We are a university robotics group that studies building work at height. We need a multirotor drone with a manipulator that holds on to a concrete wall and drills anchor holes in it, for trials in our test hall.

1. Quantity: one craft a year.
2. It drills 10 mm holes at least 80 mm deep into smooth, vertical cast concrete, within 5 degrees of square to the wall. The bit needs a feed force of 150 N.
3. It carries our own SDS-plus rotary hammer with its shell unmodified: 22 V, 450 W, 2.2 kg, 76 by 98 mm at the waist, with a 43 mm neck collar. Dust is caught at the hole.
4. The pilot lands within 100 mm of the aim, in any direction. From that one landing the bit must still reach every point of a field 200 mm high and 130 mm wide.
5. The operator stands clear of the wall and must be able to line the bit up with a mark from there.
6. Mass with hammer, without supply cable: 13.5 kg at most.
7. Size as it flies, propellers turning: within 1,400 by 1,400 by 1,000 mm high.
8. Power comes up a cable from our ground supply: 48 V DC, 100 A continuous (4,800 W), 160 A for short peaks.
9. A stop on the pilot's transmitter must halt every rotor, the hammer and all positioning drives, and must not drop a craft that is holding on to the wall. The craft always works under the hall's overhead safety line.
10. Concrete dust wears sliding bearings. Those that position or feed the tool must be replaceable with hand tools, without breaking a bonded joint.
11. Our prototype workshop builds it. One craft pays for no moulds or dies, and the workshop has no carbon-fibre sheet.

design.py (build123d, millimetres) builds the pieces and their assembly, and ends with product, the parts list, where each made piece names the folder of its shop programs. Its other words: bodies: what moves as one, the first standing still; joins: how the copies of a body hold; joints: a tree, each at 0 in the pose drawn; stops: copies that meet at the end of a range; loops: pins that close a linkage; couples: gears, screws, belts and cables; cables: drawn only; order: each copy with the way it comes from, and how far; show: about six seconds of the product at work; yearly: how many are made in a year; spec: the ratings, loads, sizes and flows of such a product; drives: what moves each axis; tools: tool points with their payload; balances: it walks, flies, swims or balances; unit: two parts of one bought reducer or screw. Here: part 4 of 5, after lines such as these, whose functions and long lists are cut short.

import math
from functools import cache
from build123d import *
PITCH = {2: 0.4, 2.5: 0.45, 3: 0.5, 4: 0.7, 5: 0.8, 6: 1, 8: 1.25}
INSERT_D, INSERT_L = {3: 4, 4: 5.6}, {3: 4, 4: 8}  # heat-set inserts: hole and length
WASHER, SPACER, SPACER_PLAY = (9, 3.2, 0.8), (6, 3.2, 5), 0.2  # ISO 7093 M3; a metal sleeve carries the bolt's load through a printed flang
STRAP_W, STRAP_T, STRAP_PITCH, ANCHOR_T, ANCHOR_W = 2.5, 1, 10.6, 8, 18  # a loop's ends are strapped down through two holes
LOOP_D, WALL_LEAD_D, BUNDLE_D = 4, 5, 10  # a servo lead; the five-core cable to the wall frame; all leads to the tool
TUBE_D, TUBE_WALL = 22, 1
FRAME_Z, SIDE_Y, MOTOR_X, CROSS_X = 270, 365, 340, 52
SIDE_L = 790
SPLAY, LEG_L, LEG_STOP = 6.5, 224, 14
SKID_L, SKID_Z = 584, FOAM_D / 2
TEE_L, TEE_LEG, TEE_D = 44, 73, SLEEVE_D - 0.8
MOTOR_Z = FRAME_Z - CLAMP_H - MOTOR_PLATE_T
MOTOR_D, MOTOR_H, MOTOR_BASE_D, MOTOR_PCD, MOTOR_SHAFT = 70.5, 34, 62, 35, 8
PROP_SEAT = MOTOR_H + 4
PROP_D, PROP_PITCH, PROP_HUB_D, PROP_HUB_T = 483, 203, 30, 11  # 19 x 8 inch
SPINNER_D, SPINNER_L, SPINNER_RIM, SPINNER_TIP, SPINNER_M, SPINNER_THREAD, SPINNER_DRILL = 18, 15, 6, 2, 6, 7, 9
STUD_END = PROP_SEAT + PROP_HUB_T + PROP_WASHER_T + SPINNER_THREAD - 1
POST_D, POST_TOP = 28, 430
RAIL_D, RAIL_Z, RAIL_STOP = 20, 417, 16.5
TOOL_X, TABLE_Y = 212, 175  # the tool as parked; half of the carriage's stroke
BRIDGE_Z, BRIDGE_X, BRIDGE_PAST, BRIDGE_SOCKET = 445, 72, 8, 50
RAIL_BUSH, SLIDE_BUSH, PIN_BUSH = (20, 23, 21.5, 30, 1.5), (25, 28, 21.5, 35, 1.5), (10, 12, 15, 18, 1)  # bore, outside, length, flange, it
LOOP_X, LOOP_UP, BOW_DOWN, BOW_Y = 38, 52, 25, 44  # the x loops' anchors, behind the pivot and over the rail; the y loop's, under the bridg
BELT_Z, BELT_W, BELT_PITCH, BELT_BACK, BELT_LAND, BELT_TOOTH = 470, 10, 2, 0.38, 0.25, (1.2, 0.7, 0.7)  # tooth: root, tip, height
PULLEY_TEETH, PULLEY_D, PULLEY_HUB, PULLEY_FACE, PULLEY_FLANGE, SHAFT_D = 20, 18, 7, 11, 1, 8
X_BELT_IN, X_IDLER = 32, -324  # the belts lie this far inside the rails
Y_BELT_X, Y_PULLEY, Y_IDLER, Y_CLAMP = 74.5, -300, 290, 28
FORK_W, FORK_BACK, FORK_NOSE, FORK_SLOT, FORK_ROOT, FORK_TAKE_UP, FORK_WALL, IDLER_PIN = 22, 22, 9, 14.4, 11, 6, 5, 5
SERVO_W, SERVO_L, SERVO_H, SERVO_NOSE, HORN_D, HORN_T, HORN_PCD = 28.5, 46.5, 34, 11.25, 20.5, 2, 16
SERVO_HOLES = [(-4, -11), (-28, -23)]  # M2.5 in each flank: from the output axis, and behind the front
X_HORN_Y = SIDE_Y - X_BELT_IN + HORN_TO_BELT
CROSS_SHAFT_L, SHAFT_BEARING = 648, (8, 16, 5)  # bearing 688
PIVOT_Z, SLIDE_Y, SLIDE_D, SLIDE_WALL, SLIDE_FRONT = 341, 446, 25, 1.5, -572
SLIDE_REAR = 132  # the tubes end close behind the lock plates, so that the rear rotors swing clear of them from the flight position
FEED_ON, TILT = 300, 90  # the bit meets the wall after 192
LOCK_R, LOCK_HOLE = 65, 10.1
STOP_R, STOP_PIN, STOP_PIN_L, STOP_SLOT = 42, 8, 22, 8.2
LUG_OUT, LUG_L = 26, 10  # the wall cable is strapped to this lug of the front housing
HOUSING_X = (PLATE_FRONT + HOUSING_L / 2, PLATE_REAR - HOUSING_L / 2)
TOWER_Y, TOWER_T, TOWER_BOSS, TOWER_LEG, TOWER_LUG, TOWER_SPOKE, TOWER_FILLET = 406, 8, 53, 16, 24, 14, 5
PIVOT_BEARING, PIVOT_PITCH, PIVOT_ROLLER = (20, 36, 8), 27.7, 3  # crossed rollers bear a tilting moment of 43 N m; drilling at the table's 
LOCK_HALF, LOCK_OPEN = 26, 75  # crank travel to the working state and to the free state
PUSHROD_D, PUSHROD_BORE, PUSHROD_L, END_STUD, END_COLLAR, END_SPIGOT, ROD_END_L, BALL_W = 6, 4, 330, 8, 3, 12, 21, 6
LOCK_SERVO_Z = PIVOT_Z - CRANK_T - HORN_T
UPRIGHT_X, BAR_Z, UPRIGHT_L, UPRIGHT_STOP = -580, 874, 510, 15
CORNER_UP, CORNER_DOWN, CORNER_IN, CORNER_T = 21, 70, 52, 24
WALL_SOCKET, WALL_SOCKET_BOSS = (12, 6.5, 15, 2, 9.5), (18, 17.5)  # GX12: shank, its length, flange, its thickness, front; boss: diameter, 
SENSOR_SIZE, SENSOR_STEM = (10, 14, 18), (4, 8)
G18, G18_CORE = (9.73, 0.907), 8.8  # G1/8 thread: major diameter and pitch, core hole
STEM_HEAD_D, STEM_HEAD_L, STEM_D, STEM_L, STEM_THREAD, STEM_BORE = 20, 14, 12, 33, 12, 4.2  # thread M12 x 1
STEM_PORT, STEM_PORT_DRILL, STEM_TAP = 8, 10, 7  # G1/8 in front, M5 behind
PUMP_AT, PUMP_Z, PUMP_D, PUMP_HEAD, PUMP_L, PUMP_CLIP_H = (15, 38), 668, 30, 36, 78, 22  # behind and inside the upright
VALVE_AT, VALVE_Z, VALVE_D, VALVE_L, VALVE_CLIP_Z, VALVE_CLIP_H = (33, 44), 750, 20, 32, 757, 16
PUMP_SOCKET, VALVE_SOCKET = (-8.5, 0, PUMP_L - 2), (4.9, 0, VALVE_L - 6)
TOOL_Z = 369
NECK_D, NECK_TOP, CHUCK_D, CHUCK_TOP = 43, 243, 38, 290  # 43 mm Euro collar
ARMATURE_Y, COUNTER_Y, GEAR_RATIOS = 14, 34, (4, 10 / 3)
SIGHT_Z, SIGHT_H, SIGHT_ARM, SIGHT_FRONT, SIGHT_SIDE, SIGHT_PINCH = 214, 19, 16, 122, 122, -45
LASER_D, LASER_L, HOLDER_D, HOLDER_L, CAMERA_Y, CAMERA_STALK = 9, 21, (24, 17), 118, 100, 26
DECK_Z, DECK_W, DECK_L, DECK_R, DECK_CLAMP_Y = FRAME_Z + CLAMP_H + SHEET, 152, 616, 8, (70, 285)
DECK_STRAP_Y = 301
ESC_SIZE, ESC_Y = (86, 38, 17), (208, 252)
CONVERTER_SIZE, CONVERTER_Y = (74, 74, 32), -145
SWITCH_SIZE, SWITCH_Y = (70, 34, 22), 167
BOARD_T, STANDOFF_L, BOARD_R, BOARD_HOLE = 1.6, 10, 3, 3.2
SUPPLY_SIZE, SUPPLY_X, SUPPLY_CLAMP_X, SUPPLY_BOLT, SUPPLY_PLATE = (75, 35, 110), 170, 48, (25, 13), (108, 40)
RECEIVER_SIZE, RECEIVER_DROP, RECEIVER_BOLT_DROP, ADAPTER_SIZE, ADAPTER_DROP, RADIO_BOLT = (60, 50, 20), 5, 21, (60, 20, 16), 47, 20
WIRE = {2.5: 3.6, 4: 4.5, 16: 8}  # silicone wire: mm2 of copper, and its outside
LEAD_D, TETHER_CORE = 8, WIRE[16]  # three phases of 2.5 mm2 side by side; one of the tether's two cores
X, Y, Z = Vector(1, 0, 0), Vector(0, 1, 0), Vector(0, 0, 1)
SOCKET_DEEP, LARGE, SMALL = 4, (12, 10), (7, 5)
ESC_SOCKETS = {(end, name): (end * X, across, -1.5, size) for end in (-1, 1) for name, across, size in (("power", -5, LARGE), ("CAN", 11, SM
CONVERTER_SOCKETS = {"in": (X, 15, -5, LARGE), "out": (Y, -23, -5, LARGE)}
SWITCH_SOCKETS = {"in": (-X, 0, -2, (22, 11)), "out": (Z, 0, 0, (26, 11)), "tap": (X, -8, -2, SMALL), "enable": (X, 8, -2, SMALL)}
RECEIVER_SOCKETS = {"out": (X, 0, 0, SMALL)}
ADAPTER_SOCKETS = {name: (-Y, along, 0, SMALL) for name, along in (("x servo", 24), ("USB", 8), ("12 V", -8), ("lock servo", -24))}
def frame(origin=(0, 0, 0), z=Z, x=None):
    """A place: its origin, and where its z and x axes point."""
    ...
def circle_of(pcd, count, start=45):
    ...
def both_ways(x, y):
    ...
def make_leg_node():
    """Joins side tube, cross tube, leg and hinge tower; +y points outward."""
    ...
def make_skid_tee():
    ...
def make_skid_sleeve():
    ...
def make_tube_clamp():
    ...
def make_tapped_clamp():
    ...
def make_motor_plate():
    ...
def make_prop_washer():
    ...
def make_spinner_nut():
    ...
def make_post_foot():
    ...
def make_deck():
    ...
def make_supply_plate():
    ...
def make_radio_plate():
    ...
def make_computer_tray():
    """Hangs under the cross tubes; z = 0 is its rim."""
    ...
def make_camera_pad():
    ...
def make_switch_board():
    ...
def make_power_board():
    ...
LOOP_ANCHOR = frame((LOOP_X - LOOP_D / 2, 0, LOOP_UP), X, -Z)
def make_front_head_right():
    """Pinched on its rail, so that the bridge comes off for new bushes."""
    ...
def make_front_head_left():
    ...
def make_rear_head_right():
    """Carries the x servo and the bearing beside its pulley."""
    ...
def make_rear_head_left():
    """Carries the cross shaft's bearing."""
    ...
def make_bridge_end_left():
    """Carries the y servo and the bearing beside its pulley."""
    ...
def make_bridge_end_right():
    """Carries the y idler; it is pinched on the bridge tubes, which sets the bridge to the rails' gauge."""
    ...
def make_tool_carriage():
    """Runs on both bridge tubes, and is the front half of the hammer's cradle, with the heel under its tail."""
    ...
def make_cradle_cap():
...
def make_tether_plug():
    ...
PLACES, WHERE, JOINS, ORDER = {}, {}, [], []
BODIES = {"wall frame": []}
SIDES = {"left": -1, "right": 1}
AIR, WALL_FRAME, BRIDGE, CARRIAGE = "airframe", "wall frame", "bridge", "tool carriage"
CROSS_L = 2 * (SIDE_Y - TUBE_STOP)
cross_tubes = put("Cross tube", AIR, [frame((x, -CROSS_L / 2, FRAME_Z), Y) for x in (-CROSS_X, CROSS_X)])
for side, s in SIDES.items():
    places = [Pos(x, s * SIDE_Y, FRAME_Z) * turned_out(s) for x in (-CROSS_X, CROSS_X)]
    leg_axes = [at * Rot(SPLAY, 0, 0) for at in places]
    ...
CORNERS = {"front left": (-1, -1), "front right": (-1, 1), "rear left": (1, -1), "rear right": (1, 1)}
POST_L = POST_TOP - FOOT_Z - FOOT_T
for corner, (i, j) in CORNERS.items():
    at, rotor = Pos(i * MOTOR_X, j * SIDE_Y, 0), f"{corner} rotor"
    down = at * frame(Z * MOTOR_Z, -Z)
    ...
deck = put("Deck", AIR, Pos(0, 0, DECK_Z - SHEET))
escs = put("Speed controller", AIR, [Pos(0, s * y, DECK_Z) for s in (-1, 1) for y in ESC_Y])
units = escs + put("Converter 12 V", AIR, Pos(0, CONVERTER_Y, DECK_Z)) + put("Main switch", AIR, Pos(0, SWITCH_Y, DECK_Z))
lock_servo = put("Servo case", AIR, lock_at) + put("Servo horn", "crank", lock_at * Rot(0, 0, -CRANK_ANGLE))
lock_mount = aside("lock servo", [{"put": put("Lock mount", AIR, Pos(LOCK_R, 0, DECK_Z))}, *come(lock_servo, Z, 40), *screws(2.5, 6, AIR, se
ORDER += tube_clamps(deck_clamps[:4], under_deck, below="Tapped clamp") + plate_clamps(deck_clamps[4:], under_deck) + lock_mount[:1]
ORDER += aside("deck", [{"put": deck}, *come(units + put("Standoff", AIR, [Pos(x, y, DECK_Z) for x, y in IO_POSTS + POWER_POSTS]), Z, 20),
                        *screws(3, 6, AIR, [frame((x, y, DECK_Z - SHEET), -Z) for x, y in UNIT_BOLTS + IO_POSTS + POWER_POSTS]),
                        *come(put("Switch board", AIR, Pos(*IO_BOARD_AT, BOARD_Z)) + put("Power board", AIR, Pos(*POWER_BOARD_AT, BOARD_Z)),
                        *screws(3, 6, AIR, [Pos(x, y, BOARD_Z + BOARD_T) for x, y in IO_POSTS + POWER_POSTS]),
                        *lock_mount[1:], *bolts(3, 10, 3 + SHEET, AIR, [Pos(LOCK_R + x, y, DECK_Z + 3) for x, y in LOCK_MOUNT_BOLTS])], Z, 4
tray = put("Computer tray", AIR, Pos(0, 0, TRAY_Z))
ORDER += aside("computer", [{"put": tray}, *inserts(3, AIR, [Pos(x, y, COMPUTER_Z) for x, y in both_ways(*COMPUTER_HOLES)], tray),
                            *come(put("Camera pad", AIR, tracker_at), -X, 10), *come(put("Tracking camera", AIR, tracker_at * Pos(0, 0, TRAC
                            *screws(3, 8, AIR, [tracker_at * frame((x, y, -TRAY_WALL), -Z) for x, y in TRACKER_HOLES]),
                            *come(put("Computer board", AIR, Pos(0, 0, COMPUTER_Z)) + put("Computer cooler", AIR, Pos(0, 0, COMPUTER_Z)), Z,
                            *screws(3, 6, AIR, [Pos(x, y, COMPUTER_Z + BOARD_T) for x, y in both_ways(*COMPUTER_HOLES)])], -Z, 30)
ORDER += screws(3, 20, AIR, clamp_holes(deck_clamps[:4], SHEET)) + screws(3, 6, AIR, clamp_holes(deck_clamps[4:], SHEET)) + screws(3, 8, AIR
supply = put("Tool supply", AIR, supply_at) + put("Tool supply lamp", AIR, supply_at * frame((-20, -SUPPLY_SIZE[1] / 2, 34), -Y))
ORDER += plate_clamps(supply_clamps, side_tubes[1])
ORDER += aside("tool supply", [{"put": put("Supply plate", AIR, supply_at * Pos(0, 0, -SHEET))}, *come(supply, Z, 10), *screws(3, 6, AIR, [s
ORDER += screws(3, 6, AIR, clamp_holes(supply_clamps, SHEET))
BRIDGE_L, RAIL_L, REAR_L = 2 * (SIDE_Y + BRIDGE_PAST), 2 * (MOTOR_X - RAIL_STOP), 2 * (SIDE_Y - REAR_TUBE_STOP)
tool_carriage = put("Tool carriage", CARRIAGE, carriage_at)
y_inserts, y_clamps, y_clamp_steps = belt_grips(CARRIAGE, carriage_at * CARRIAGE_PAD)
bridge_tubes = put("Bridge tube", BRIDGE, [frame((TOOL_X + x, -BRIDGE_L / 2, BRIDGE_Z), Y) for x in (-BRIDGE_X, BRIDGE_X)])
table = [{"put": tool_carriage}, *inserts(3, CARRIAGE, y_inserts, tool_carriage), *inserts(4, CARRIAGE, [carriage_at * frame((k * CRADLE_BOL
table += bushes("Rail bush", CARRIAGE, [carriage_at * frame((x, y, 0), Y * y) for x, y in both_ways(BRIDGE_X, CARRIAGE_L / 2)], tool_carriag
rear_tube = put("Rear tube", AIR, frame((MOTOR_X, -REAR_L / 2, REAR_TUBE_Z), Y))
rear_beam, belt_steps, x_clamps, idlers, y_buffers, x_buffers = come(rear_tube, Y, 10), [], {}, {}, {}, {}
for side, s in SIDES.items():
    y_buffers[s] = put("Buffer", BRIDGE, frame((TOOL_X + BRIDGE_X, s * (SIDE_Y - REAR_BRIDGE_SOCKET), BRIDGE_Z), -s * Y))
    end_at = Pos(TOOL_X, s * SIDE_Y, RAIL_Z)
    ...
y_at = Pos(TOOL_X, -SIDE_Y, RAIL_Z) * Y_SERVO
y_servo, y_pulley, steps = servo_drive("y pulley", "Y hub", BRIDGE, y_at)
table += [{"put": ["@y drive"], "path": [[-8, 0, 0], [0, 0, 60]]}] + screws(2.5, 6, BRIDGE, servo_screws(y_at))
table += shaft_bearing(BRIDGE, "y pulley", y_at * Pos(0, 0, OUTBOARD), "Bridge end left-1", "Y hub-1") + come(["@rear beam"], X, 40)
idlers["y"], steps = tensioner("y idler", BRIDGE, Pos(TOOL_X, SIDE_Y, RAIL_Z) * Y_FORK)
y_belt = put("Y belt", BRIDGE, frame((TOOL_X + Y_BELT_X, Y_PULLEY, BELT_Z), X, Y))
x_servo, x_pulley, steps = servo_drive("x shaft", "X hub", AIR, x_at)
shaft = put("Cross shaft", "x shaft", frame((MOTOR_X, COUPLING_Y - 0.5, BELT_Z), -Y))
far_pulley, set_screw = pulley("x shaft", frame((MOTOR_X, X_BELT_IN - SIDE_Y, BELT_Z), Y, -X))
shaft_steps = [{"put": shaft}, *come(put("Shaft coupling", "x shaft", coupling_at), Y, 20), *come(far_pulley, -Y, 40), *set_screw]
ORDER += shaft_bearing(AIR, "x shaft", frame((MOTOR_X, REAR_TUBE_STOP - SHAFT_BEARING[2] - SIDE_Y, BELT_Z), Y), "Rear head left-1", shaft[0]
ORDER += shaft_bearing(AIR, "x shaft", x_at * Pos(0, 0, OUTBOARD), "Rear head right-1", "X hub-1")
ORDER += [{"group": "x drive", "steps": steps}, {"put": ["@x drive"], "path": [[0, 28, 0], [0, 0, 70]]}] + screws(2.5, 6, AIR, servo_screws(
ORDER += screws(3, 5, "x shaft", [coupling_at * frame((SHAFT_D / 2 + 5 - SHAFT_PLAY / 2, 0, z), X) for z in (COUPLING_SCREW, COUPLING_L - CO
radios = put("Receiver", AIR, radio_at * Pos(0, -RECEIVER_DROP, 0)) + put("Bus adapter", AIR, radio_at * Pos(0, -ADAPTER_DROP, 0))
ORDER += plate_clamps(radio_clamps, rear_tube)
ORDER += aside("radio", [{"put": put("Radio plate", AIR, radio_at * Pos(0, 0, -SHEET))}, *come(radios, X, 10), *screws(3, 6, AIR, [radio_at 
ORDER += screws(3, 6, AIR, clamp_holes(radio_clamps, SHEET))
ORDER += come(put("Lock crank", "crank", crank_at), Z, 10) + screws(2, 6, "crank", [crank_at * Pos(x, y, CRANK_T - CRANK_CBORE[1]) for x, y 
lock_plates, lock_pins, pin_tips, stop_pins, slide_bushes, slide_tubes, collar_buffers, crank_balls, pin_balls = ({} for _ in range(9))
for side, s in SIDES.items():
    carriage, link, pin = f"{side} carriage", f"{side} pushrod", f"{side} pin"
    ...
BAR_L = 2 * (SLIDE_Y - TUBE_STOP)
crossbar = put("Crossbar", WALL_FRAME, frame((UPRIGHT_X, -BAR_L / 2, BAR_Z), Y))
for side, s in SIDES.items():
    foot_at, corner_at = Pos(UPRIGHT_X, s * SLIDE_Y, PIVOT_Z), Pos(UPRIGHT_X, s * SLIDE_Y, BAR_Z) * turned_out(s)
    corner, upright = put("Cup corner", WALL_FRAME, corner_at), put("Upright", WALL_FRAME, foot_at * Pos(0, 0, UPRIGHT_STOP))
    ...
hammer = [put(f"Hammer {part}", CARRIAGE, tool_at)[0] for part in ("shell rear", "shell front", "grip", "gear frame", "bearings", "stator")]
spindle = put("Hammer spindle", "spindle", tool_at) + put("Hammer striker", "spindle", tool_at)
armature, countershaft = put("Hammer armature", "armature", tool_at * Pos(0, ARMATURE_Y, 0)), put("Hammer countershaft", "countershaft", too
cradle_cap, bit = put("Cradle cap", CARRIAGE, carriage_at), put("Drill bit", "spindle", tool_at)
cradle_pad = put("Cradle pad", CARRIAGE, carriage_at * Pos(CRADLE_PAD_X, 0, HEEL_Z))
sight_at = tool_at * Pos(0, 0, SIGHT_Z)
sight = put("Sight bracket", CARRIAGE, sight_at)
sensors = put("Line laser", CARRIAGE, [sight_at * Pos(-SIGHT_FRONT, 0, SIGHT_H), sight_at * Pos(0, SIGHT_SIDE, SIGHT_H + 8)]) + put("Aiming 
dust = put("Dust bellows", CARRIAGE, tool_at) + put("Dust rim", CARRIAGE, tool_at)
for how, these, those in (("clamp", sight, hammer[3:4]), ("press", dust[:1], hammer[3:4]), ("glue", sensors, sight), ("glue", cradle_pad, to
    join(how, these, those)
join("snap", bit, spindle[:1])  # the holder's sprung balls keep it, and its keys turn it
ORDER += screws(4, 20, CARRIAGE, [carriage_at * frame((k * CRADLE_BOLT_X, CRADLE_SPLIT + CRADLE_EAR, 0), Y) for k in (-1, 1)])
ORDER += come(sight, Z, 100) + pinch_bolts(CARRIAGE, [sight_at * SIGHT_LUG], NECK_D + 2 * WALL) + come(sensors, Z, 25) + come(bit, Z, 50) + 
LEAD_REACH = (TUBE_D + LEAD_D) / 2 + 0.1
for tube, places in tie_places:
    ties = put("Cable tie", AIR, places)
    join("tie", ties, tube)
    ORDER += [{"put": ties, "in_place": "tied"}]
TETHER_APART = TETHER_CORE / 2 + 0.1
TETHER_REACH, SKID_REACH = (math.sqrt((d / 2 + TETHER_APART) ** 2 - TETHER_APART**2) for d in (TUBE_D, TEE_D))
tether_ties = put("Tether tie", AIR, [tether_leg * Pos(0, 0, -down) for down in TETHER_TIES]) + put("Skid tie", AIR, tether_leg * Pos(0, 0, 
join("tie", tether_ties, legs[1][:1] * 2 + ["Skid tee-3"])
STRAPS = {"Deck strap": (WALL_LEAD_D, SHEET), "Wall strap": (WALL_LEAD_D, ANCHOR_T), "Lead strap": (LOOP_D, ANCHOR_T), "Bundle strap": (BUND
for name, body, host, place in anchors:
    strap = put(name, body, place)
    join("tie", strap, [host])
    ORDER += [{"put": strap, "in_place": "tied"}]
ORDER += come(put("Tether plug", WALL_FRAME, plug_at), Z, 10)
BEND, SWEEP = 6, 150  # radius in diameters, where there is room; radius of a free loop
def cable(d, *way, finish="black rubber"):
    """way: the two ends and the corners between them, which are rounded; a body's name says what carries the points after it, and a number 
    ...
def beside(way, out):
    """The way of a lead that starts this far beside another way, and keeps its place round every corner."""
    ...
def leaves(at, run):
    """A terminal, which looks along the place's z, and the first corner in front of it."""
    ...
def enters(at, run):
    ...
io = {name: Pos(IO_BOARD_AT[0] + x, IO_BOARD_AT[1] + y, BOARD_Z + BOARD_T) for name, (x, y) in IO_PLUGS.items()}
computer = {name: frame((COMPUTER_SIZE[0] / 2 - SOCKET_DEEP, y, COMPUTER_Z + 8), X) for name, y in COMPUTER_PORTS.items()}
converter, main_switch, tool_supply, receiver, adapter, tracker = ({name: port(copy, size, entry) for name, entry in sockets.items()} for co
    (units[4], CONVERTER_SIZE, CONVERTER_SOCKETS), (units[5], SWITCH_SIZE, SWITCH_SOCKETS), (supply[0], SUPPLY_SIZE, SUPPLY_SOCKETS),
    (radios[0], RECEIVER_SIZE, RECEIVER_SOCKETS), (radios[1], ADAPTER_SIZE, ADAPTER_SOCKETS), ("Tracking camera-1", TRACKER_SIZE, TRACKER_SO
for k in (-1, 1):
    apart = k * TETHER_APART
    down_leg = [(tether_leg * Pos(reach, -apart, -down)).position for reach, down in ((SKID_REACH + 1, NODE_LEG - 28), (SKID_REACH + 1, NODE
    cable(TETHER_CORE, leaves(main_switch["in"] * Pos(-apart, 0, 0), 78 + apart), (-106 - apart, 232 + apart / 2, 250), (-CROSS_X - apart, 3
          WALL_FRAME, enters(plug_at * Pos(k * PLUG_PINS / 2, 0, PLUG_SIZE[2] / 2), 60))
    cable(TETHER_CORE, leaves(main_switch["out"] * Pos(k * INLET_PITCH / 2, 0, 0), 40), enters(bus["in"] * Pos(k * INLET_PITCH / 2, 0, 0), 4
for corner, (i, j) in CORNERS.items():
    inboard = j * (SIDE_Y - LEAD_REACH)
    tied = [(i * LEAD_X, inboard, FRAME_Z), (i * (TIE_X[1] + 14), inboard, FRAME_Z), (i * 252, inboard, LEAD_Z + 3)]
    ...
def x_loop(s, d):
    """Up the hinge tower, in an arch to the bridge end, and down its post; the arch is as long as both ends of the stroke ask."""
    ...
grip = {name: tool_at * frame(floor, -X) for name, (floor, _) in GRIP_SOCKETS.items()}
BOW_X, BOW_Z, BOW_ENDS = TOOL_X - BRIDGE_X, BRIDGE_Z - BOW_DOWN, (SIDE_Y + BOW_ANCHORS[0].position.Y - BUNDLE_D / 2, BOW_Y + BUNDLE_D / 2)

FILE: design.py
BUNDLE = [(LOOP_X, 340, 298), *x_loop(1, BUNDLE_D), (TOOL_X + LOOP_ANCHOR.position.X + BUNDLE_D / 2, BOW_ENDS[0], 440), (200, BOW_ENDS[0], 440), *((BOW_X + x, BOW_ENDS[0], BOW_Z) for x in (30, 0, -110)),
          (BOW_X - 200, sum(BOW_ENDS) / 2, 360), CARRIAGE, *((BOW_X + x, BOW_ENDS[1], BOW_Z) for x in (-110, 2))]


def in_bundle(across, up, run):
    """The way of a lead that lies so far from the bundle's middle, and runs on so far behind its last tie."""
    way = beside(BUNDLE, (across, 0, up))
    return [SWEEP, *way, way[-1] + X * run]


for k, colour in ((1, "red"), (-1, "black")):
    apart = X * k * (WIRE[4] / 2 + 0.1)
    from_supply = beside([BUNDLE[0], (LOOP_X, 294, 298), (76, 292, 328), (110, 326, 334), enters(tool_supply["out"], 26)], apart)[:0:-1]
    cable(WIRE[4], from_supply, SWEEP, *beside([*BUNDLE, Vector(BUNDLE[-1]) + X * 20, enters(grip["22 V"], 36)], apart), finish=f"{colour} rubber")
cable(3, leaves(computer["aiming camera"], 62), (122, 60, 285), (124, 140, 304), (120, 262, 330), (84, 276, 322), (52, 282, 294), *in_bundle(0, -3.2, 23), (165, 46, 470), (185, 84, 490), enters(sight_at * frame((0, CAMERA_Y, SIGHT_H + CAMERA_STALK), -Z), 110))
cable(2.5, leaves(io["lasers"], 48), (24, 40, 340), (62, 80, 336), (52, 250, 330), (40, 284, 318), *in_bundle(1.3, 3.4, 18), (160, 45, 462), (172, 100, 462), enters(sight_at * frame((0, SIGHT_SIDE, SIGHT_H + 8 - LASER_L), -Z), 130))
cable(2.5, leaves(io["trigger"], 42), (22, 44, 337), (58, 82, 335), (48, 250, 330), (34, 284, 318), *in_bundle(-1.3, 3.4, 14), (154, 90, 404), enters(grip["trigger"], 36))
cable(2.5, CARRIAGE, SWEEP, leaves(sight_at * frame((-SIGHT_FRONT, 0, SIGHT_H - LASER_L), -Z), 20), (152, 0, 535), (154, 66, 495), (180, 112, 474), enters(sight_at * frame((-3, SIGHT_SIDE, SIGHT_H + 8 - LASER_L), -Z), 116))

# ---- To the wall frame; then the hoses. No length is pushed or paid out: each span is strapped or plugged at both ends.
# The arch over the hinge is 420 long; to reach a rotor's disc over the lock plate, even drawn taut, it would need 450.
# The span to the gusset wears a black sleeve; it is taut in flight, and hangs slack only in the feed, when the rotors have swung away.
for side, s in SIDES.items():
    y, lane, top = s * SLIDE_Y, -92 + 4 * s, BAR_Z + CORNER_UP
    rise, lug = (WALL_STRAP[0], s * (TOWER_Y - WALL_LEAD_D / 2)), (y + s * LUG_OUT, PIVOT_Z + (ANCHOR_T + WALL_LEAD_D) / 2)
    cable(WALL_LEAD_D, leaves(io[f"{side} wall"], 40), (lane, s * 40 - 24, 340), (lane, s * 225, 338), (-CROSS_X, s * 262, 322), *((-CROSS_X, s * (DECK_STRAP_Y + k), DECK_Z + WALL_LEAD_D / 2) for k in (-20, 20)),
          (0, s * 352, 318), (56, s * 374, 318), 18, (*rise, 286), (*rise, PIVOT_Z), SWEEP, (*rise, 415), (50, s * 426, 498), f"{side} carriage", (-28, s * 450, 476), 20, (HOUSING_X[0] + 22, *lug), (HOUSING_X[0], *lug), finish="grey rubber")
    plug = WHERE[f"Wall socket-{1 + (s > 0)}"] * Pos(0, 0, WALL_SOCKET[3])
    cable(WALL_LEAD_D, f"{side} carriage", (HOUSING_X[0], *lug), (HOUSING_X[0] - 30, *lug), WALL_FRAME, 16, enters(plug, 26))
    valve, pump = (Vector(UPRIGHT_X + x, s * (SLIDE_Y - inward), z) for (x, inward), z in ((VALVE_AT, VALVE_Z), (PUMP_AT, PUMP_Z)))
    ends = [(frame(pump + Vector(PUMP_SOCKET) - Z * SOCKET_DEEP), [(UPRIGHT_X + 20, y - s * 8, 805)], 40),
            (frame(valve + Vector(VALVE_SOCKET) - Z * SOCKET_DEEP), [(UPRIGHT_X + 24, y - s * 14, 808)], 24),
            (WHERE[f"Vacuum sensor-{1 + (s > 0)}"] * Pos(0, 0, SENSOR_SIZE[2] - SOCKET_DEEP), [], 44)]
    for k, (end, down, run) in enumerate(ends, -1):
        up = Vector(UPRIGHT_X - 2, y - s * 3 * k, 0)
        over = [(UPRIGHT_X + 20, up.Y - s * 4, top + 10)] if down else []
        cable(2.5, WALL_FRAME, 8, (up.X, y + s * (WALL_SOCKET_BOSS[1] - WALL_SOCKET[1]), PIVOT_Z - 3 * k), up + Z * (PIVOT_Z - 3 * k), up + Z * (top + 10), over, down, enters(end, run), finish="grey rubber")
    tee_at = WHERE[f"Hose tee-{1 + (s > 0)}"]
    barb = frame(pump + Vector(PUMP_D / 2 + 7, -5, PUMP_HEAD - 6), X)
    cable(6, WALL_FRAME, SWEEP, leaves(tee_at * Pos(0, 0, 58), 36), (-468, s * 410, 778), (-512, s * 410, 738), enters(barb, 36))
    cable(4, WALL_FRAME, leaves(tee_at * frame((16, 0, 11), X), 8), enters(Pos(valve + Z * VALVE_L), 8))


def placed(name, piece):
    return [at * piece for at in PLACES[name]]


if __name__ == "__main__":
    assembly = Compound(children=[
        *placed("Cross tube", make_tube(TUBE_D, TUBE_WALL, CROSS_L)),  # Cross tube
        *placed("Side tube", make_tube(TUBE_D, TUBE_WALL, SIDE_L)),  # Side tube
        *placed("Leg", make_tube(TUBE_D, TUBE_WALL, LEG_L)),  # Leg
        *placed("Skid", make_tube(TUBE_D, TUBE_WALL, SKID_L)),  # Skid
        *placed("Post", make_tube(POST_D, TUBE_WALL, POST_L)),  # Post
        *placed("Rear tube", make_tube(TUBE_D, TUBE_WALL, REAR_L)),  # Rear tube
        *placed("Upright", make_tube(TUBE_D, TUBE_WALL, UPRIGHT_L)),  # Upright
        *placed("Crossbar", make_tube(TUBE_D, TUBE_WALL, BAR_L)),  # Crossbar
        *placed("Pushrod", make_tube(PUSHROD_D, TUBE_WALL, PUSHROD_L)),  # Pushrod
        *placed("Rail", make_tube(RAIL_D, TUBE_WALL, RAIL_L)),  # Rail
        *placed("Bridge tube", make_tube(RAIL_D, TUBE_WALL, BRIDGE_L)),  # Bridge tube
        *placed("Slide tube", make_slide_tube()),  # Slide tube
        *placed("Leg node", make_leg_node()),  # Leg node
        *placed("Skid tee", make_skid_tee()),  # Skid tee
        *placed("Post foot", make_post_foot()),  # Post foot
        *placed("Computer tray", make_computer_tray()),  # Computer tray
        *placed("Lock mount", make_lock_mount()),  # Lock mount
        *placed("Front head left", make_front_head_left()),  # Front head left
        *placed("Front head right", make_front_head_right()),  # Front head right
        *placed("Rear head left", make_rear_head_left()),  # Rear head left
        *placed("Rear head right", make_rear_head_right()),  # Rear head right
        *placed("Bridge end left", make_bridge_end_left()),  # Bridge end left
        *placed("Bridge end right", make_bridge_end_right()),  # Bridge end right
        *placed("Tool carriage", make_tool_carriage()),  # Tool carriage
        *placed("Cradle cap", make_cradle_cap()),  # Cradle cap
        *placed("Sight bracket", make_sight_bracket()),  # Sight bracket
        *placed("Slide housing", make_slide_housing()),  # Slide housing
        *placed("Slide collar", make_slide_collar()),  # Slide collar
        *placed("Slide guard", make_slide_guard()),  # Slide guard
        *placed("Gusset corner", make_gusset_corner()),  # Gusset corner
        *placed("Cup corner", make_cup_corner()),  # Cup corner
        *placed("Pump clip", make_pump_clip()),  # Pump clip
        *placed("Valve clip", make_valve_clip()),  # Valve clip
        *placed("Idler fork", make_idler_fork()),  # Idler fork
        *placed("Deck", make_deck()),  # Deck
        *placed("Supply plate", make_supply_plate()),  # Supply plate
        *placed("Radio plate", make_radio_plate()),  # Radio plate
        *placed("Lock plate", make_lock_plate()),  # Lock plate
        *placed("Tube clamp", make_tube_clamp()),  # Tube clamp
        *placed("Tapped clamp", make_tapped_clamp()),  # Tapped clamp
        *placed("Motor plate", make_motor_plate()),  # Motor plate
        *placed("Hinge tower left", make_hinge_tower_left()),  # Hinge tower left
        *placed("Hinge tower right", make_hinge_tower_right()),  # Hinge tower right
        *placed("Bearing cap", make_bearing_cap()),  # Bearing cap
        *placed("Belt clamp", make_belt_clamp()),  # Belt clamp
        *placed("Propeller washer", make_prop_washer()),  # Propeller washer
        *placed("Spinner nut", make_spinner_nut()),  # Spinner nut
        *placed("X hub", make_x_hub()),  # X hub
        *placed("Y hub", make_y_hub()),  # Y hub
        *placed("Shaft coupling", make_shaft_coupling()),  # Shaft coupling
        *placed("Cross shaft", make_cross_shaft()),  # Cross shaft
        *placed("Lock crank", make_lock_crank()),  # Lock crank
        *placed("Cup stem", make_cup_stem()),  # Cup stem
        *placed("Pivot axle", make_pivot_axle()),  # Pivot axle
        *placed("Axle washer", make_axle_washer()),  # Axle washer
        *placed("Lock pin", make_lock_pin()),  # Lock pin
        *placed("Pushrod end", make_pushrod_end()),  # Pushrod end
        *placed("Skid sleeve", make_skid_sleeve()),  # Skid sleeve
        *placed("Buffer", make_buffer()),  # Buffer
        *placed("Feed buffer", make_feed_buffer()),  # Feed buffer
        *placed("Pin tip", make_pin_tip()),  # Pin tip
        *placed("Camera pad", make_camera_pad()),  # Camera pad
        *placed("Cradle pad", make_cradle_pad()),  # Cradle pad
        *placed("Switch board", make_switch_board()),  # Switch board
        *placed("Power board", make_power_board()),  # Power board
        *placed("Motor base", make_motor_base()),  # Motor base
        *placed("Motor bearings", make_motor_bearings()),  # Motor bearings
        *placed("Motor stator", make_motor_stator()),  # Motor stator
        *placed("Motor windings", make_motor_windings()),  # Motor windings
        *placed("Motor bell", make_motor_bell()),  # Motor bell
        *placed("Motor magnets", make_motor_magnets()),  # Motor magnets
        *placed("Propeller CCW", make_propeller_ccw()),  # Propeller CCW
        *placed("Propeller CW", make_propeller_cw()),  # Propeller CW
        *placed("Speed controller", make_unit(ESC_SIZE, UNIT_HOLES, ESC_SOCKETS, 6)),  # Speed controller
        *placed("Converter 12 V", make_unit(CONVERTER_SIZE, UNIT_HOLES, CONVERTER_SOCKETS, 10)),  # Converter 12 V
        *placed("Main switch", make_unit(SWITCH_SIZE, UNIT_HOLES, SWITCH_SOCKETS, 5)),  # Main switch
        *placed("Tool supply", make_tool_supply()),  # Tool supply
        *placed("Tool supply lamp", make_supply_lamp()),  # Tool supply lamp
        *placed("Receiver", make_unit(RECEIVER_SIZE, RECEIVER_HOLES, RECEIVER_SOCKETS)),  # Receiver
        *placed("Bus adapter", make_unit(ADAPTER_SIZE, ADAPTER_HOLES, ADAPTER_SOCKETS)),  # Bus adapter
        *placed("Tracking camera", make_tracking_camera()),  # Tracking camera
        *placed("Computer board", make_computer_board()),  # Computer board
        *placed("Computer cooler", make_computer_cooler()),  # Computer cooler
        *placed("Tether plug", make_tether_plug()),  # Tether plug
        *placed("Servo case", make_servo_case()),  # Servo case
        *placed("Servo horn", make_servo_horn()),  # Servo horn
        *placed("Pulley", make_pulley()),  # Pulley
        *placed("Idler", make_idler()),  # Idler
        *placed("Idler core", make_idler_core()),  # Idler core
        *placed("X belt", make_belt(MOTOR_X - X_IDLER, TOOL_X - X_IDLER)),  # X belt
        *placed("Y belt", make_belt(Y_IDLER - Y_PULLEY, Y_CLAMP - Y_PULLEY)),  # Y belt
        *placed("Rail bush", make_bush(RAIL_BUSH)),  # Rail bush
        *placed("Slide bush", make_bush(SLIDE_BUSH)),  # Slide bush
        *placed("Pin bush", make_bush(PIN_BUSH)),  # Pin bush
        *placed("Rod end", make_rod_end()),  # Rod end
        *placed("Rod end ball", make_rod_end_ball()),  # Rod end ball
        *placed("Hammer shell rear", make_hammer_shell_rear()),  # Hammer shell rear
        *placed("Hammer shell front", make_hammer_shell_front()),  # Hammer shell front
        *placed("Hammer grip", make_hammer_grip()),  # Hammer grip
        *placed("Hammer gear frame", make_hammer_gear_frame()),  # Hammer gear frame
        *placed("Hammer bearings", make_hammer_bearings()),  # Hammer bearings
        *placed("Hammer stator", make_hammer_stator()),  # Hammer stator
        *placed("Hammer armature", make_hammer_armature()),  # Hammer armature
        *placed("Hammer countershaft", make_hammer_countershaft()),  # Hammer countershaft
        *placed("Hammer spindle", make_hammer_spindle()),  # Hammer spindle
        *placed("Hammer striker", make_hammer_striker()),  # Hammer striker
        *placed("Drill bit", make_drill_bit()),  # Drill bit
        *placed("Dust bellows", make_dust_bellows()),  # Dust bellows
        *placed("Dust rim", make_dust_rim()),  # Dust rim
        *placed("Line laser", make_line_laser()),  # Line laser
        *placed("Aiming camera", make_aiming_camera()),  # Aiming camera
        *placed("Cup fitting", make_cup_fitting()),  # Cup fitting
        *placed("Suction cup", make_cup()),  # Suction cup
        *placed("Hose tee", make_hose_tee()),  # Hose tee
        *placed("Filter", make_filter()),  # Filter
        *placed("Vacuum sensor", make_vacuum_sensor()),  # Vacuum sensor
        *placed("Wall socket", make_wall_socket()),  # Wall socket
        *placed("Pump head", make_pump_head()),  # Pump head
        *placed("Pump motor", make_pump_motor()),  # Pump motor
        *placed("Vent valve", make_vent_valve()),  # Vent valve
        *placed("Cable tie", make_cable_tie(TUBE_D, LEAD_D + 0.2, LEAD_REACH)),  # Cable tie
        *placed("Tether tie", make_cable_tie(TUBE_D, TETHER_CORE + 0.2, TETHER_REACH, TETHER_APART)),  # Tether tie
        *placed("Skid tie", make_cable_tie(TEE_D, TETHER_CORE + 0.2, SKID_REACH, TETHER_APART)),  # Skid tie
        *placed("Deck strap", make_strap(*STRAPS["Deck strap"])),  # Deck strap
        *placed("Wall strap", make_strap(*STRAPS["Wall strap"])),  # Wall strap
        *placed("Lead strap", make_strap(*STRAPS["Lead strap"])),  # Lead strap
        *placed("Bundle strap", make_strap(*STRAPS["Bundle strap"])),  # Bundle strap
        *placed("Standoff", ring(6, 3, STANDOFF_L)),  # Standoff
        *placed("Spacer", ring(*SPACER)),  # Spacer
        *placed("Pivot bearing outer ring", make_pivot_outer_ring()),  # Pivot bearing outer ring
        *placed("Pivot bearing inner ring", make_pivot_inner_ring()),  # Pivot bearing inner ring
        *placed("Shaft bearing outer ring", make_outer_ring(SHAFT_BEARING)),  # Shaft bearing outer ring
        *placed("Shaft bearing inner ring", make_inner_ring(SHAFT_BEARING)),  # Shaft bearing inner ring
        *placed("Stop pin", make_dowel(STOP_PIN, STOP_PIN_L)),  # Stop pin
        *placed("Idler pin", make_dowel(IDLER_PIN, FORK_W)),  # Idler pin
        *placed("Washer M3", ring(*WASHER)),  # Washer M3
        *placed("Jam nut", make_jam_nut()),  # Jam nut
        *placed("Stem nut", make_nut(12)),  # Stem nut
        *placed("Button screw M4x16", make_button_screw(16)),  # Button screw M4x16
        *placed("Insert M3", make_insert(3)),  # Insert M3
        *placed("Insert M4", make_insert(4)),  # Insert M4
        *placed("Locknut M3", make_nut(3)),  # Locknut M3
        *placed("Locknut M4", make_nut(4)),  # Locknut M4
        *placed("Locknut M8", make_nut(8)),  # Locknut M8
        *placed("Screw M3x10", make_cap_screw(3, 10)),  # Screw M3x10
        *placed("Screw M3x16", make_cap_screw(3, 16)),  # Screw M3x16
        *placed("Screw M3x20", make_cap_screw(3, 20)),  # Screw M3x20
        *placed("Screw M3x40", make_cap_screw(3, 40)),  # Screw M3x40
        *placed("Screw M3x6", make_cap_screw(3, 6)),  # Screw M3x6
        *placed("Screw M4x20", make_cap_screw(4, 20)),  # Screw M4x20
        *placed("Thread lock button screw M4x16", make_button_screw(16)),  # Thread lock button screw M4x16
        *placed("Thread lock screw M2.5x6", make_cap_screw(2.5, 6)),  # Thread lock screw M2.5x6
        *placed("Thread lock screw M2x6", make_cap_screw(2, 6)),  # Thread lock screw M2x6
        *placed("Thread lock screw M3x10", make_cap_screw(3, 10)),  # Thread lock screw M3x10
        *placed("Thread lock screw M3x20", make_cap_screw(3, 20)),  # Thread lock screw M3x20
        *placed("Thread lock screw M3x6", make_cap_screw(3, 6)),  # Thread lock screw M3x6
        *placed("Thread lock screw M3x8", make_cap_screw(3, 8)),  # Thread lock screw M3x8
        *placed("Thread lock screw M4x20", make_cap_screw(4, 20)),  # Thread lock screw M4x20
        *placed("Thread lock screw M4x8", make_cap_screw(4, 8)),  # Thread lock screw M4x8
        *placed("Thread lock set screw M3x5", make_set_screw(5)),  # Thread lock set screw M3x5
    ])


# ---------------------------------------------------------------- The product
NYLON, ALUMINIUM, STAINLESS = "PA12", "aluminium 6061-T6", "stainless steel 303"
LAMINATE = "phenolic laminate"
MOTOR = "brushless outrunner motor 6213, 185 KV, 48 V, sensorless, shaft 8"
SERVO = "smart servo 12 V 4.1 N m stall, 46 rpm, 353:1, absolute magnetic encoder, RS-485"
HAMMER = "rotary hammer SDS-plus, brushless motor 22 V 450 W, two-stage gearbox, 1090 rpm"
CUP = "bellows suction cup 110 mm, polyurethane, G1/8 male with sealing ring, 570 N"
PUMP = "diaphragm vacuum pump 12 V 6 W, 60 kPa"
DUST = "dust collector bellows for a 43 mm neck"
SUPPLY = "DC-DC converter 48 V to 22 V 30 A, 60 A peak, 80 V input, fused"
PIVOT = "crossed roller bearing 20 x 36 x 8, split inner ring, 3.1 kN"
COMPUTER = "x86 computer board 122 x 120, 12 V 35 W, with CAN, heat sink and fan"
IDLER = "idler pulley GT2, 20 teeth, 10 mm belt, on ball bearings, bore 5"
ROD_END = "miniature rod end with slim female M3 shank, ball 6 wide, bore 3"


def made(folder, material, finish, **more):
    return {"folder": folder, "material": material, "finish": finish, **more}


def bought(name, material, finish, grams, **more):
    return {"bought": name, "material": material, "finish": finish, "grams": grams, **more}


def carbon_tube(d, wall, length, more=""):
    """Roll-wrapped tube of a stock size, ordered to length; 1.55 g/cm3."""
    return bought(f"carbon fibre tube {d} x {d - 2 * wall:g}, {length:g} long{more}", "carbon fibre", "#1a1a1c plastic", round(1.55e-3 * math.pi * (d - wall) * wall * length))


def tapped(d, start, end, pitch=None):
    return {"male": False, "d": d, "pitch": pitch or PITCH[d], "from": list(start), "to": list(end)}


def m3_holes(holes):
    return [tapped(3, (x, y, 0), (x, y, 6)) for x, y in holes]


def joint(name, kind, on, moves, at, axis, **more):
    return {"name": name, "type": kind, "on": on, "moves": moves, "at": list(at), "axis": list(axis), **more}


SERVO_THREADS = [tapped(2.5, (s * SERVO_W / 2, y, z), (s * (SERVO_W / 2 - 4), y, z)) for s in (-1, 1) for y, z in SERVO_HOLES]
STEM_THREADS = [tapped(G18[0], Z * STEM_HEAD_L, Z * (STEM_HEAD_L - STEM_PORT), G18[1]), tapped(5, -Z * STEM_L, Z * (STEM_TAP - STEM_L)), {**tapped(STEM_D, -Z * STEM_L, Z * (STEM_THREAD - STEM_L), 1), "male": True}]
DEGREES_PER_MM = 360 / (PULLEY_TEETH * BELT_PITCH)
ROTORS = [f"{corner} rotor" for corner in CORNERS]


def rotors_at(turns):
    return {name: 360 * turns for name in ROTORS}


product = {
    "name": "Wall-perching quadrotor drone with a rotary hammer",
    "yearly": 1,  # a university prototype
    "balances": True,
    "pieces": {
        "Cross tube": carbon_tube(TUBE_D, TUBE_WALL, CROSS_L),
        "Side tube": carbon_tube(TUBE_D, TUBE_WALL, SIDE_L),
        "Leg": carbon_tube(TUBE_D, TUBE_WALL, LEG_L),
        "Skid": carbon_tube(TUBE_D, TUBE_WALL, SKID_L),
        "Post": carbon_tube(POST_D, TUBE_WALL, POST_L),
        "Rear tube": carbon_tube(TUBE_D, TUBE_WALL, REAR_L),
        "Upright": carbon_tube(TUBE_D, TUBE_WALL, UPRIGHT_L, ", plies half lengthwise and half crossed at 45 degrees"),  # drilling at the table's side twists the uprights
        "Crossbar": carbon_tube(TUBE_D, TUBE_WALL, BAR_L),
        "Pushrod": carbon_tube(PUSHROD_D, TUBE_WALL, PUSHROD_L),

        "Rail": carbon_tube(RAIL_D, TUBE_WALL, RAIL_L, ", ground h8"),
        "Bridge tube": carbon_tube(RAIL_D, TUBE_WALL, BRIDGE_L, ", ground h8"),
        "Slide tube": carbon_tube(SLIDE_D, SLIDE_WALL, SLIDE_REAR - SLIDE_FRONT, ", ground h8, cross-drilled at one end"),
        "Leg node": made("leg_node", NYLON, "#1d1d1f plastic"),
        "Skid tee": made("skid_tee", NYLON, "#1d1d1f plastic"),
        "Post foot": made("post_foot", NYLON, "#1d1d1f plastic"),
        "Computer tray": made("computer_tray", NYLON, "#1d1d1f plastic"),
        "Lock mount": made("lock_mount", NYLON, "#1d1d1f plastic"),
        "Front head left": made("front_head_left", NYLON, "#1d1d1f plastic"),
        "Front head right": made("front_head_right", NYLON, "#1d1d1f plastic"),
        "Rear head left": made("rear_head_left", NYLON, "#1d1d1f plastic"),
        "Rear head right": made("rear_head_right", NYLON, "#1d1d1f plastic"),
        "Bridge end left": made("bridge_end_left", NYLON, "#1d1d1f plastic"),
        "Bridge end right": made("bridge_end_right", NYLON, "#1d1d1f plastic"),
        "Tool carriage": made("tool_carriage", NYLON, "#1d1d1f plastic"),
        "Cradle cap": made("cradle_cap", NYLON, "#1d1d1f plastic"),
        "Sight bracket": made("sight_bracket", NYLON, "#1d1d1f plastic"),
        "Slide housing": made("slide_housing", NYLON, "#1d1d1f plastic"),
        "Slide collar": made("slide_collar", NYLON, "#1d1d1f plastic"),
        "Slide guard": made("slide_guard", NYLON, "#1d1d1f plastic"),
        "Gusset corner": made("gusset_corner", NYLON, "#1d1d1f plastic"),
        "Cup corner": made("cup_corner", NYLON, "#1d1d1f plastic"),
        "Pump clip": made("pump_clip", NYLON, "#1d1d1f plastic"),
        "Valve clip": made("valve_clip", NYLON, "#1d1d1f plastic"),
        "Idler fork": made("idler_fork", NYLON, "white plastic"),
        "Deck": made("deck", LAMINATE, "#18181a plastic"),
        "Supply plate": made("supply_plate", LAMINATE, "#18181a plastic"),
        "Radio plate": made("radio_plate", LAMINATE, "#18181a plastic"),
        "Lock plate": made("lock_plate", ALUMINIUM, "black anodised"),
        "Tube clamp": made("tube_clamp", ALUMINIUM, "black anodised"),
        "Tapped clamp": made("tapped_clamp", ALUMINIUM, "black anodised"),
        "Motor plate": made("motor_plate", ALUMINIUM, "black anodised"),
        "Hinge tower left": made("hinge_tower_left", ALUMINIUM, "black anodised"),
        "Hinge tower right": made("hinge_tower_right", ALUMINIUM, "black anodised"),
        "Bearing cap": made("bearing_cap", ALUMINIUM, "black anodised"),
        "Belt clamp": made("belt_clamp", ALUMINIUM, "red anodised"),
        "Propeller washer": made("propeller_washer", ALUMINIUM, "aluminium"),
        "Spinner nut": made("spinner_nut", ALUMINIUM, "aluminium", threads=[tapped(SPINNER_M, (0, 0, 0), Z * SPINNER_THREAD)]),
        "X hub": made("x_hub", ALUMINIUM, "aluminium"),
        "Y hub": made("y_hub", ALUMINIUM, "aluminium"),
        "Shaft coupling": made("shaft_coupling", ALUMINIUM, "aluminium"),
        "Cross shaft": made("cross_shaft", ALUMINIUM, "aluminium"),
        "Lock crank": made("lock_crank", ALUMINIUM, "aluminium"),
        "Cup stem": made("cup_stem", ALUMINIUM, "aluminium", threads=STEM_THREADS),
        "Pivot axle": made("pivot_axle", "aluminium 7075-T6", "aluminium"),
        "Axle washer": made("axle_washer", "aluminium 7075-T6", "aluminium"),
        "Lock pin": made("lock_pin", STAINLESS, "stainless steel"),
        "Pushrod end": made("pushrod_end", STAINLESS, "stainless steel"),
        "Skid sleeve": made("skid_sleeve", "foam", "#77777b plastic"),
        "Buffer": made("buffer", "rubber", "black rubber"),
        "Feed buffer": made("feed_buffer", "rubber", "black rubber"),
        "Pin tip": made("pin_tip", "rubber", "black rubber"),
        "Camera pad": made("camera_pad", "rubber", "black rubber"),
        "Cradle pad": made("cradle_pad", "rubber", "black rubber"),
        "Switch board": made("switch_board", "FR4", "green plastic"),
        "Power board": made("power_board", "FR4", "green plastic"),
        "Motor base": bought(MOTOR, "aluminium 6061", "black anodised", 44, threads=[tapped(4, (x, y, 0), (x, y, 6)) for x, y in circle_of(MOTOR_PCD, 4)]),
        "Motor bearings": bought(MOTOR, "bearing steel", "steel", 8),
        "Motor stator": bought(MOTOR, "electrical steel", "#4d5a3a paint", 118),
        "Motor windings": bought(MOTOR, "copper", "copper", 70),
        "Motor bell": bought(MOTOR, "aluminium and steel", "black anodised", 85, threads=[{**tapped(SPINNER_M, Z * (PROP_SEAT + PROP_HUB_T), Z * STUD_END), "male": True}]),
        "Motor magnets": bought(MOTOR, "neodymium magnet", "nickel", 35),
        "Propeller CCW": bought("propeller 19 x 8 inch, anticlockwise", "PA6-GF30", "#55565a plastic", 70),
        "Propeller CW": bought("propeller 19 x 8 inch, clockwise", "PA6-GF30", "#55565a plastic", 70),
        "Speed controller": bought("brushless speed controller 80 V 40 A, 60 A peak, sensorless, reversible, CAN", "aluminium 6061", "black anodised", 100, threads=m3_holes(UNIT_HOLES)),
        "Converter 12 V": bought("DC-DC converter 48 V to 12 V 15 A, 80 V input, fused", "aluminium 6061", "aluminium", 220, threads=m3_holes(UNIT_HOLES)),
        "Main switch": bought("solid-state main switch 80 V 150 A, 250 A peak, with soft start, inlet clamp diode, enable input and unswitched tap fused at 10 A", "aluminium 6061", "black anodised", 75, threads=m3_holes(UNIT_HOLES)),
        "Tool supply": bought(SUPPLY, "aluminium 6061", "#9a9c9f paint", 330, threads=m3_holes(both_ways(*SUPPLY_BOLT))),
        "Tool supply lamp": bought(SUPPLY, "PC", "#7dff4a plastic", 1),
        "Receiver": bought("radio receiver 2.4 GHz 5 V, 16 channels, with stop channel", "ABS", "#8d9093 plastic", 30, threads=m3_holes(RECEIVER_HOLES)),
        "Bus adapter": bought("USB to RS-485 servo bus adapter with 12 V feed", "ABS", "#dfe4f2 plastic", 15, threads=m3_holes(ADAPTER_HOLES)),
        "Tracking camera": bought("tracking camera, two fisheye lenses and IMU, USB 5 V 1.5 W", "aluminium 6061", "aluminium", 55, threads=m3_holes(TRACKER_HOLES)),
        "Computer board": bought(COMPUTER, "FR4", "#1f5a33 plastic", 150),
        "Computer cooler": bought(COMPUTER, "aluminium 6061", "black anodised", 150),
        "Tether plug": bought("tether plug QS8, 110 A, 180 A peak, keyed", "PA6", "#d9822b plastic", 30),
        "Servo case": bought(SERVO, "aluminium 6061", "#1d1d1f plastic", 76, threads=SERVO_THREADS),
        "Servo horn": bought(SERVO, "aluminium 6061", "aluminium", 6, threads=[tapped(2, (x, y, HORN_T), (x, y, -2)) for x, y in circle_of(HORN_PCD, 4)]),
        "Pulley": bought("timing pulley GT2, 20 teeth, 10 mm belt, bore 8", "aluminium 6061", "aluminium", 7, threads=[tapped(3, PULLEY_SCREW + way * SHAFT_D / 2, PULLEY_SCREW + way * PULLEY_D / 2) for way in (X, Y)]),
        "Idler": bought(IDLER, "aluminium 6061", "aluminium", 4),
        "Idler core": bought(IDLER, "bearing steel", "steel", 3),
        "X belt": bought("timing belt GT2, 10 wide, steel cords, open, 1368 long", "TPU", "#d5d5d2 plastic", 22, flexible=True),
        "Y belt": bought("timing belt GT2, 10 wide, steel cords, open, 1220 long", "TPU", "#d5d5d2 plastic", 20, flexible=True),
        "Rail bush": bought("flanged plain bush 20 x 23 x 21.5, flange 30, plastic", "filled pa6 with solid lubricant", "dark grey plastic", 3.9),
        "Slide bush": bought("flanged plain bush 25 x 28 x 21.5, flange 35, plastic", "filled pa6 with solid lubricant", "dark grey plastic", 4.7),
        "Pin bush": bought("flanged plain bush 10 x 12 x 15, flange 18, plastic", "filled pa6 with solid lubricant", "dark grey plastic", 0.9),
        "Rod end": bought(ROD_END, "zinc steel", "zinc steel", 4.5, threads=[tapped(3, X * ROD_END_L, X * (ROD_END_L - 10))]),
        "Rod end ball": bought(ROD_END, "bearing steel", "chrome", 1.5),
        "Hammer shell rear": bought(HAMMER, "PA6-GF30", "#8f2a26 plastic", 110),
        "Hammer shell front": bought(HAMMER, "PA6-GF30", "#8f2a26 plastic", 110),
        "Hammer grip": bought(HAMMER, "PA6-GF30", "#1d1d1f plastic", 200),
        "Hammer gear frame": bought(HAMMER, "aluminium A380", "#2b2b2d paint", 290),
        "Hammer bearings": bought(HAMMER, "bearing steel", "steel", 90),
        "Hammer stator": bought(HAMMER, "electrical steel and copper", "steel", 480),
        "Hammer armature": bought(HAMMER, "steel and copper", "copper", 240),
        "Hammer countershaft": bought(HAMMER, "steel", "steel", 145),
        "Hammer spindle": bought(HAMMER, "steel", "blackened steel", 400),
        "Hammer striker": bought(HAMMER, "steel", "steel", 135),
        "Drill bit": bought("hammer drill bit SDS-plus 10 x 200, carbide tip", "hardened steel", "steel", 65),
        "Dust bellows": bought(DUST, "rubber", "#222224 plastic", 75, flexible=True),
        "Dust rim": bought(DUST, "PA6", "white plastic", 15),
        "Line laser": bought("line laser module 9 x 21, 12 V 5 mW", "brass", "brass", 6),
        "Aiming camera": bought("USB camera module 16 x 16, 5 V", "ABS", "black plastic", 8),
        "Cup fitting": bought(CUP, "aluminium 6061", "black anodised", 32, threads=[{**tapped(G18[0], (0, 0, 0), -Z * 6, G18[1]), "male": True}]),
        "Suction cup": bought(CUP, "polyurethane rubber", "#a9802f plastic", 125, flexible=True),
        "Hose tee": bought("push-in double tee M5 with sealing ring, 6 mm run, two 4 mm branches", "PBT", "black plastic", 7, threads=[{**tapped(5, (0, 0, 0), -Z * 4.5), "male": True}]),
        "Filter": bought("in-line vacuum filter, 6 mm stem and 4.5 mm barb", "PP", "black plastic", 5),
        "Vacuum sensor": bought("vacuum sensor 0 to -101 kPa, 12 V, output 1 to 5 V, 4 mm stem", "PBT", "black plastic", 4),
        "Wall socket": bought("panel socket GX12, 5 poles, 3 A, keyed", "zinc alloy, nickel plated", "nickel", 6),
        "Pump head": bought(PUMP, "PA6-GF30", "black plastic", 25),
        "Pump motor": bought(PUMP, "steel", "zinc steel", 60),
        "Vent valve": bought("solenoid vent valve 2/2, 12 V 2 W, closed at rest", "steel", "#b9b9b6 paint", 25),
        "Cable tie": bought("cable tie 4.8 x 200, nylon", "PA6", "black plastic", 1, flexible=True),
        "Tether tie": bought("cable tie 4.8 x 200, nylon", "PA6", "black plastic", 1, flexible=True),
        "Skid tie": bought("cable tie 4.8 x 200, nylon", "PA6", "black plastic", 1, flexible=True),
        "Deck strap": bought("cable tie 2.5 x 100, nylon", "PA6", "black plastic", 0.2, flexible=True),
        "Wall strap": bought("cable tie 2.5 x 100, nylon", "PA6", "black plastic", 0.2, flexible=True),
        "Lead strap": bought("cable tie 2.5 x 100, nylon", "PA6", "black plastic", 0.2, flexible=True),
        "Bundle strap": bought("cable tie 2.5 x 100, nylon", "PA6", "black plastic", 0.2, flexible=True),
        "Standoff": bought("aluminium round spacer M3 x 10, threaded, outside 6", "aluminium 6061", "aluminium", 0.6, threads=[tapped(3, (0, 0, 0), Z * STANDOFF_L)]),
        "Spacer": bought("aluminium round spacer M3 x 5, plain, outside 6", "aluminium 6061", "aluminium", 0.3),
        "Pivot bearing outer ring": bought(PIVOT, "bearing steel", "steel", 22),
        "Pivot bearing inner ring": bought(PIVOT, "bearing steel", "steel", 18),
        "Shaft bearing outer ring": {"bought": "BEARING 688"},
        "Shaft bearing inner ring": {"bought": "BEARING 688"},
        "Stop pin": {"bought": "ISO2338 8x22"},
        "Idler pin": {"bought": "ISO2338 5x22"},
        "Washer M3": bought("large washer ISO7093 M3, 9 x 0.8", "steel", "blackened steel", 0.35),
        "Jam nut": {"bought": "ISO4035 M4"},
        "Stem nut": {"bought": "ISO4035 M12x1"},
        "Button screw M4x16": {"bought": "ISO7380 M4x16", "finish": "blackened steel"},
        "Insert M3": {"bought": "INSERT M3x4"},
        "Insert M4": bought("heat-set insert M4 x 8, knurled 6.3, for a hole of 5.6", "brass", "brass", 1, threads=[tapped(4, (0, 0, 0), -Z * INSERT_L[4])]),
        "Locknut M3": {"bought": "ISO10511 M3", "finish": "blackened steel"},
        "Locknut M4": {"bought": "ISO10511 M4", "finish": "blackened steel"},
        "Locknut M8": {"bought": "ISO7040 M8", "finish": "blackened steel"},
        "Screw M3x10": {"bought": "ISO4762 M3x10", "finish": "blackened steel"},
        "Screw M3x16": {"bought": "ISO4762 M3x16", "finish": "blackened steel"},
        "Screw M3x20": {"bought": "ISO4762 M3x20", "finish": "blackened steel"},
        "Screw M3x40": {"bought": "ISO4762 M3x40", "finish": "blackened steel"},
        "Screw M3x6": {"bought": "ISO4762 M3x6", "finish": "blackened steel"},
        "Screw M4x20": {"bought": "ISO4762 M4x20", "finish": "blackened steel"},
        "Thread lock button screw M4x16": {"bought": "ISO7380 M4x16", "finish": "blackened steel"},
        "Thread lock screw M2.5x6": {"bought": "ISO4762 M2.5x6", "finish": "blackened steel"},
        "Thread lock screw M2x6": {"bought": "ISO4762 M2x6", "finish": "blackened steel"},
        "Thread lock screw M3x10": {"bought": "ISO4762 M3x10", "finish": "blackened steel"},
        "Thread lock screw M3x20": {"bought": "ISO4762 M3x20", "finish": "blackened steel"},
        "Thread lock screw M3x6": {"bought": "ISO4762 M3x6", "finish": "blackened steel"},
        "Thread lock screw M3x8": {"bought": "ISO4762 M3x8", "finish": "blackened steel"},
        "Thread lock screw M4x20": {"bought": "ISO4762 M4x20", "finish": "blackened steel"},
        "Thread lock screw M4x8": {"bought": "ISO4762 M4x8", "finish": "blackened steel"},
        "Thread lock set screw M3x5": {"bought": "ISO4026 M3x5", "finish": "blackened steel"},
    },
    "bodies": BODIES,
    "joins": JOINS,
    "joints": [
        # The rotors' thrust moves feed and tilt. The wall frame stands still, as when the craft is perched.
        # It flies, perches and tilts with the slide home against its collars, where the guards keep it; they let it feed once the rear rotors have swung past the tubes.
        joint("feed", "slide", WALL_FRAME, "left carriage", (0, -SLIDE_Y, PIVOT_Z), -X, range=[0, FEED_ON], after={"tilt": TILT, "lock": LOCK_HALF}, holds_by=pin_tips[-1] + slide_tubes[-1], lifted=True),
        joint("right feed", "slide", WALL_FRAME, "right carriage", (0, SLIDE_Y, PIVOT_Z), -X),
        joint("tilt", "hinge", "left carriage", AIR, (0, -TOWER_Y - PIVOT_BEARING[2] / 2, PIVOT_Z), -Y, range=[0, TILT], after={"lock": LOCK_OPEN}, holds_by=lock_pins[-1] + lock_plates[-1], lifted=True),
        joint("lock", "hinge", AIR, "crank", (LOCK_R, 0, LOCK_SERVO_Z), -Z, range=[0, LOCK_OPEN]),
        *(joint(f"{side} pushrod", "hinge", "crank", f"{side} pushrod", crank_balls[s], Z) for side, s in SIDES.items()),
        *(joint(f"{side} pin", "slide", AIR, f"{side} pin", (LOCK_R, s * TOWER_Y, PIVOT_Z), s * Y) for side, s in SIDES.items()),
        joint("table x", "slide", AIR, BRIDGE, (TOOL_X, -SIDE_Y, RAIL_Z), X, range=[-2 * TOOL_X, 0]),
        joint("x shaft", "hinge", AIR, "x shaft", (MOTOR_X, X_HORN_Y, BELT_Z), Y),
        *(joint(f"{side} idler", "hinge", AIR, f"{side} idler", WHERE[idlers[side][0]].position, Y) for side in SIDES),
        joint("table y", "slide", BRIDGE, CARRIAGE, (TOOL_X + BRIDGE_X, 0, BRIDGE_Z), Y, range=[-TABLE_Y, TABLE_Y]),
        joint("y pulley", "hinge", BRIDGE, "y pulley", y_at.position, X),
        joint("y idler", "hinge", BRIDGE, "y idler", WHERE[idlers["y"][0]].position, X),
        joint("drill", "hinge", CARRIAGE, "spindle", (TOOL_X, 0, TOOL_Z + NECK_TOP), Z),
        joint("countershaft", "hinge", CARRIAGE, "countershaft", (TOOL_X, COUNTER_Y, BRIDGE_Z), Z),
        joint("armature", "hinge", CARRIAGE, "armature", (TOOL_X, ARMATURE_Y, BRIDGE_Z), Z),
        *(joint(name, "hinge", AIR, name, (i * MOTOR_X, j * SIDE_Y, MOTOR_Z - MOTOR_H / 2), i * j * Z) for name, (i, j) in zip(ROTORS, CORNERS.values())),
    ],
    "loops": [{"between": ["right carriage", AIR], "at": [0, TOWER_Y + PIVOT_BEARING[2] / 2, PIVOT_Z], "axis": [0, 1, 0]},
              *({"between": [f"{side} pushrod", f"{side} pin"], "at": list(pin_balls[s]), "axis": [0, 0, 1]} for side, s in SIDES.items())],
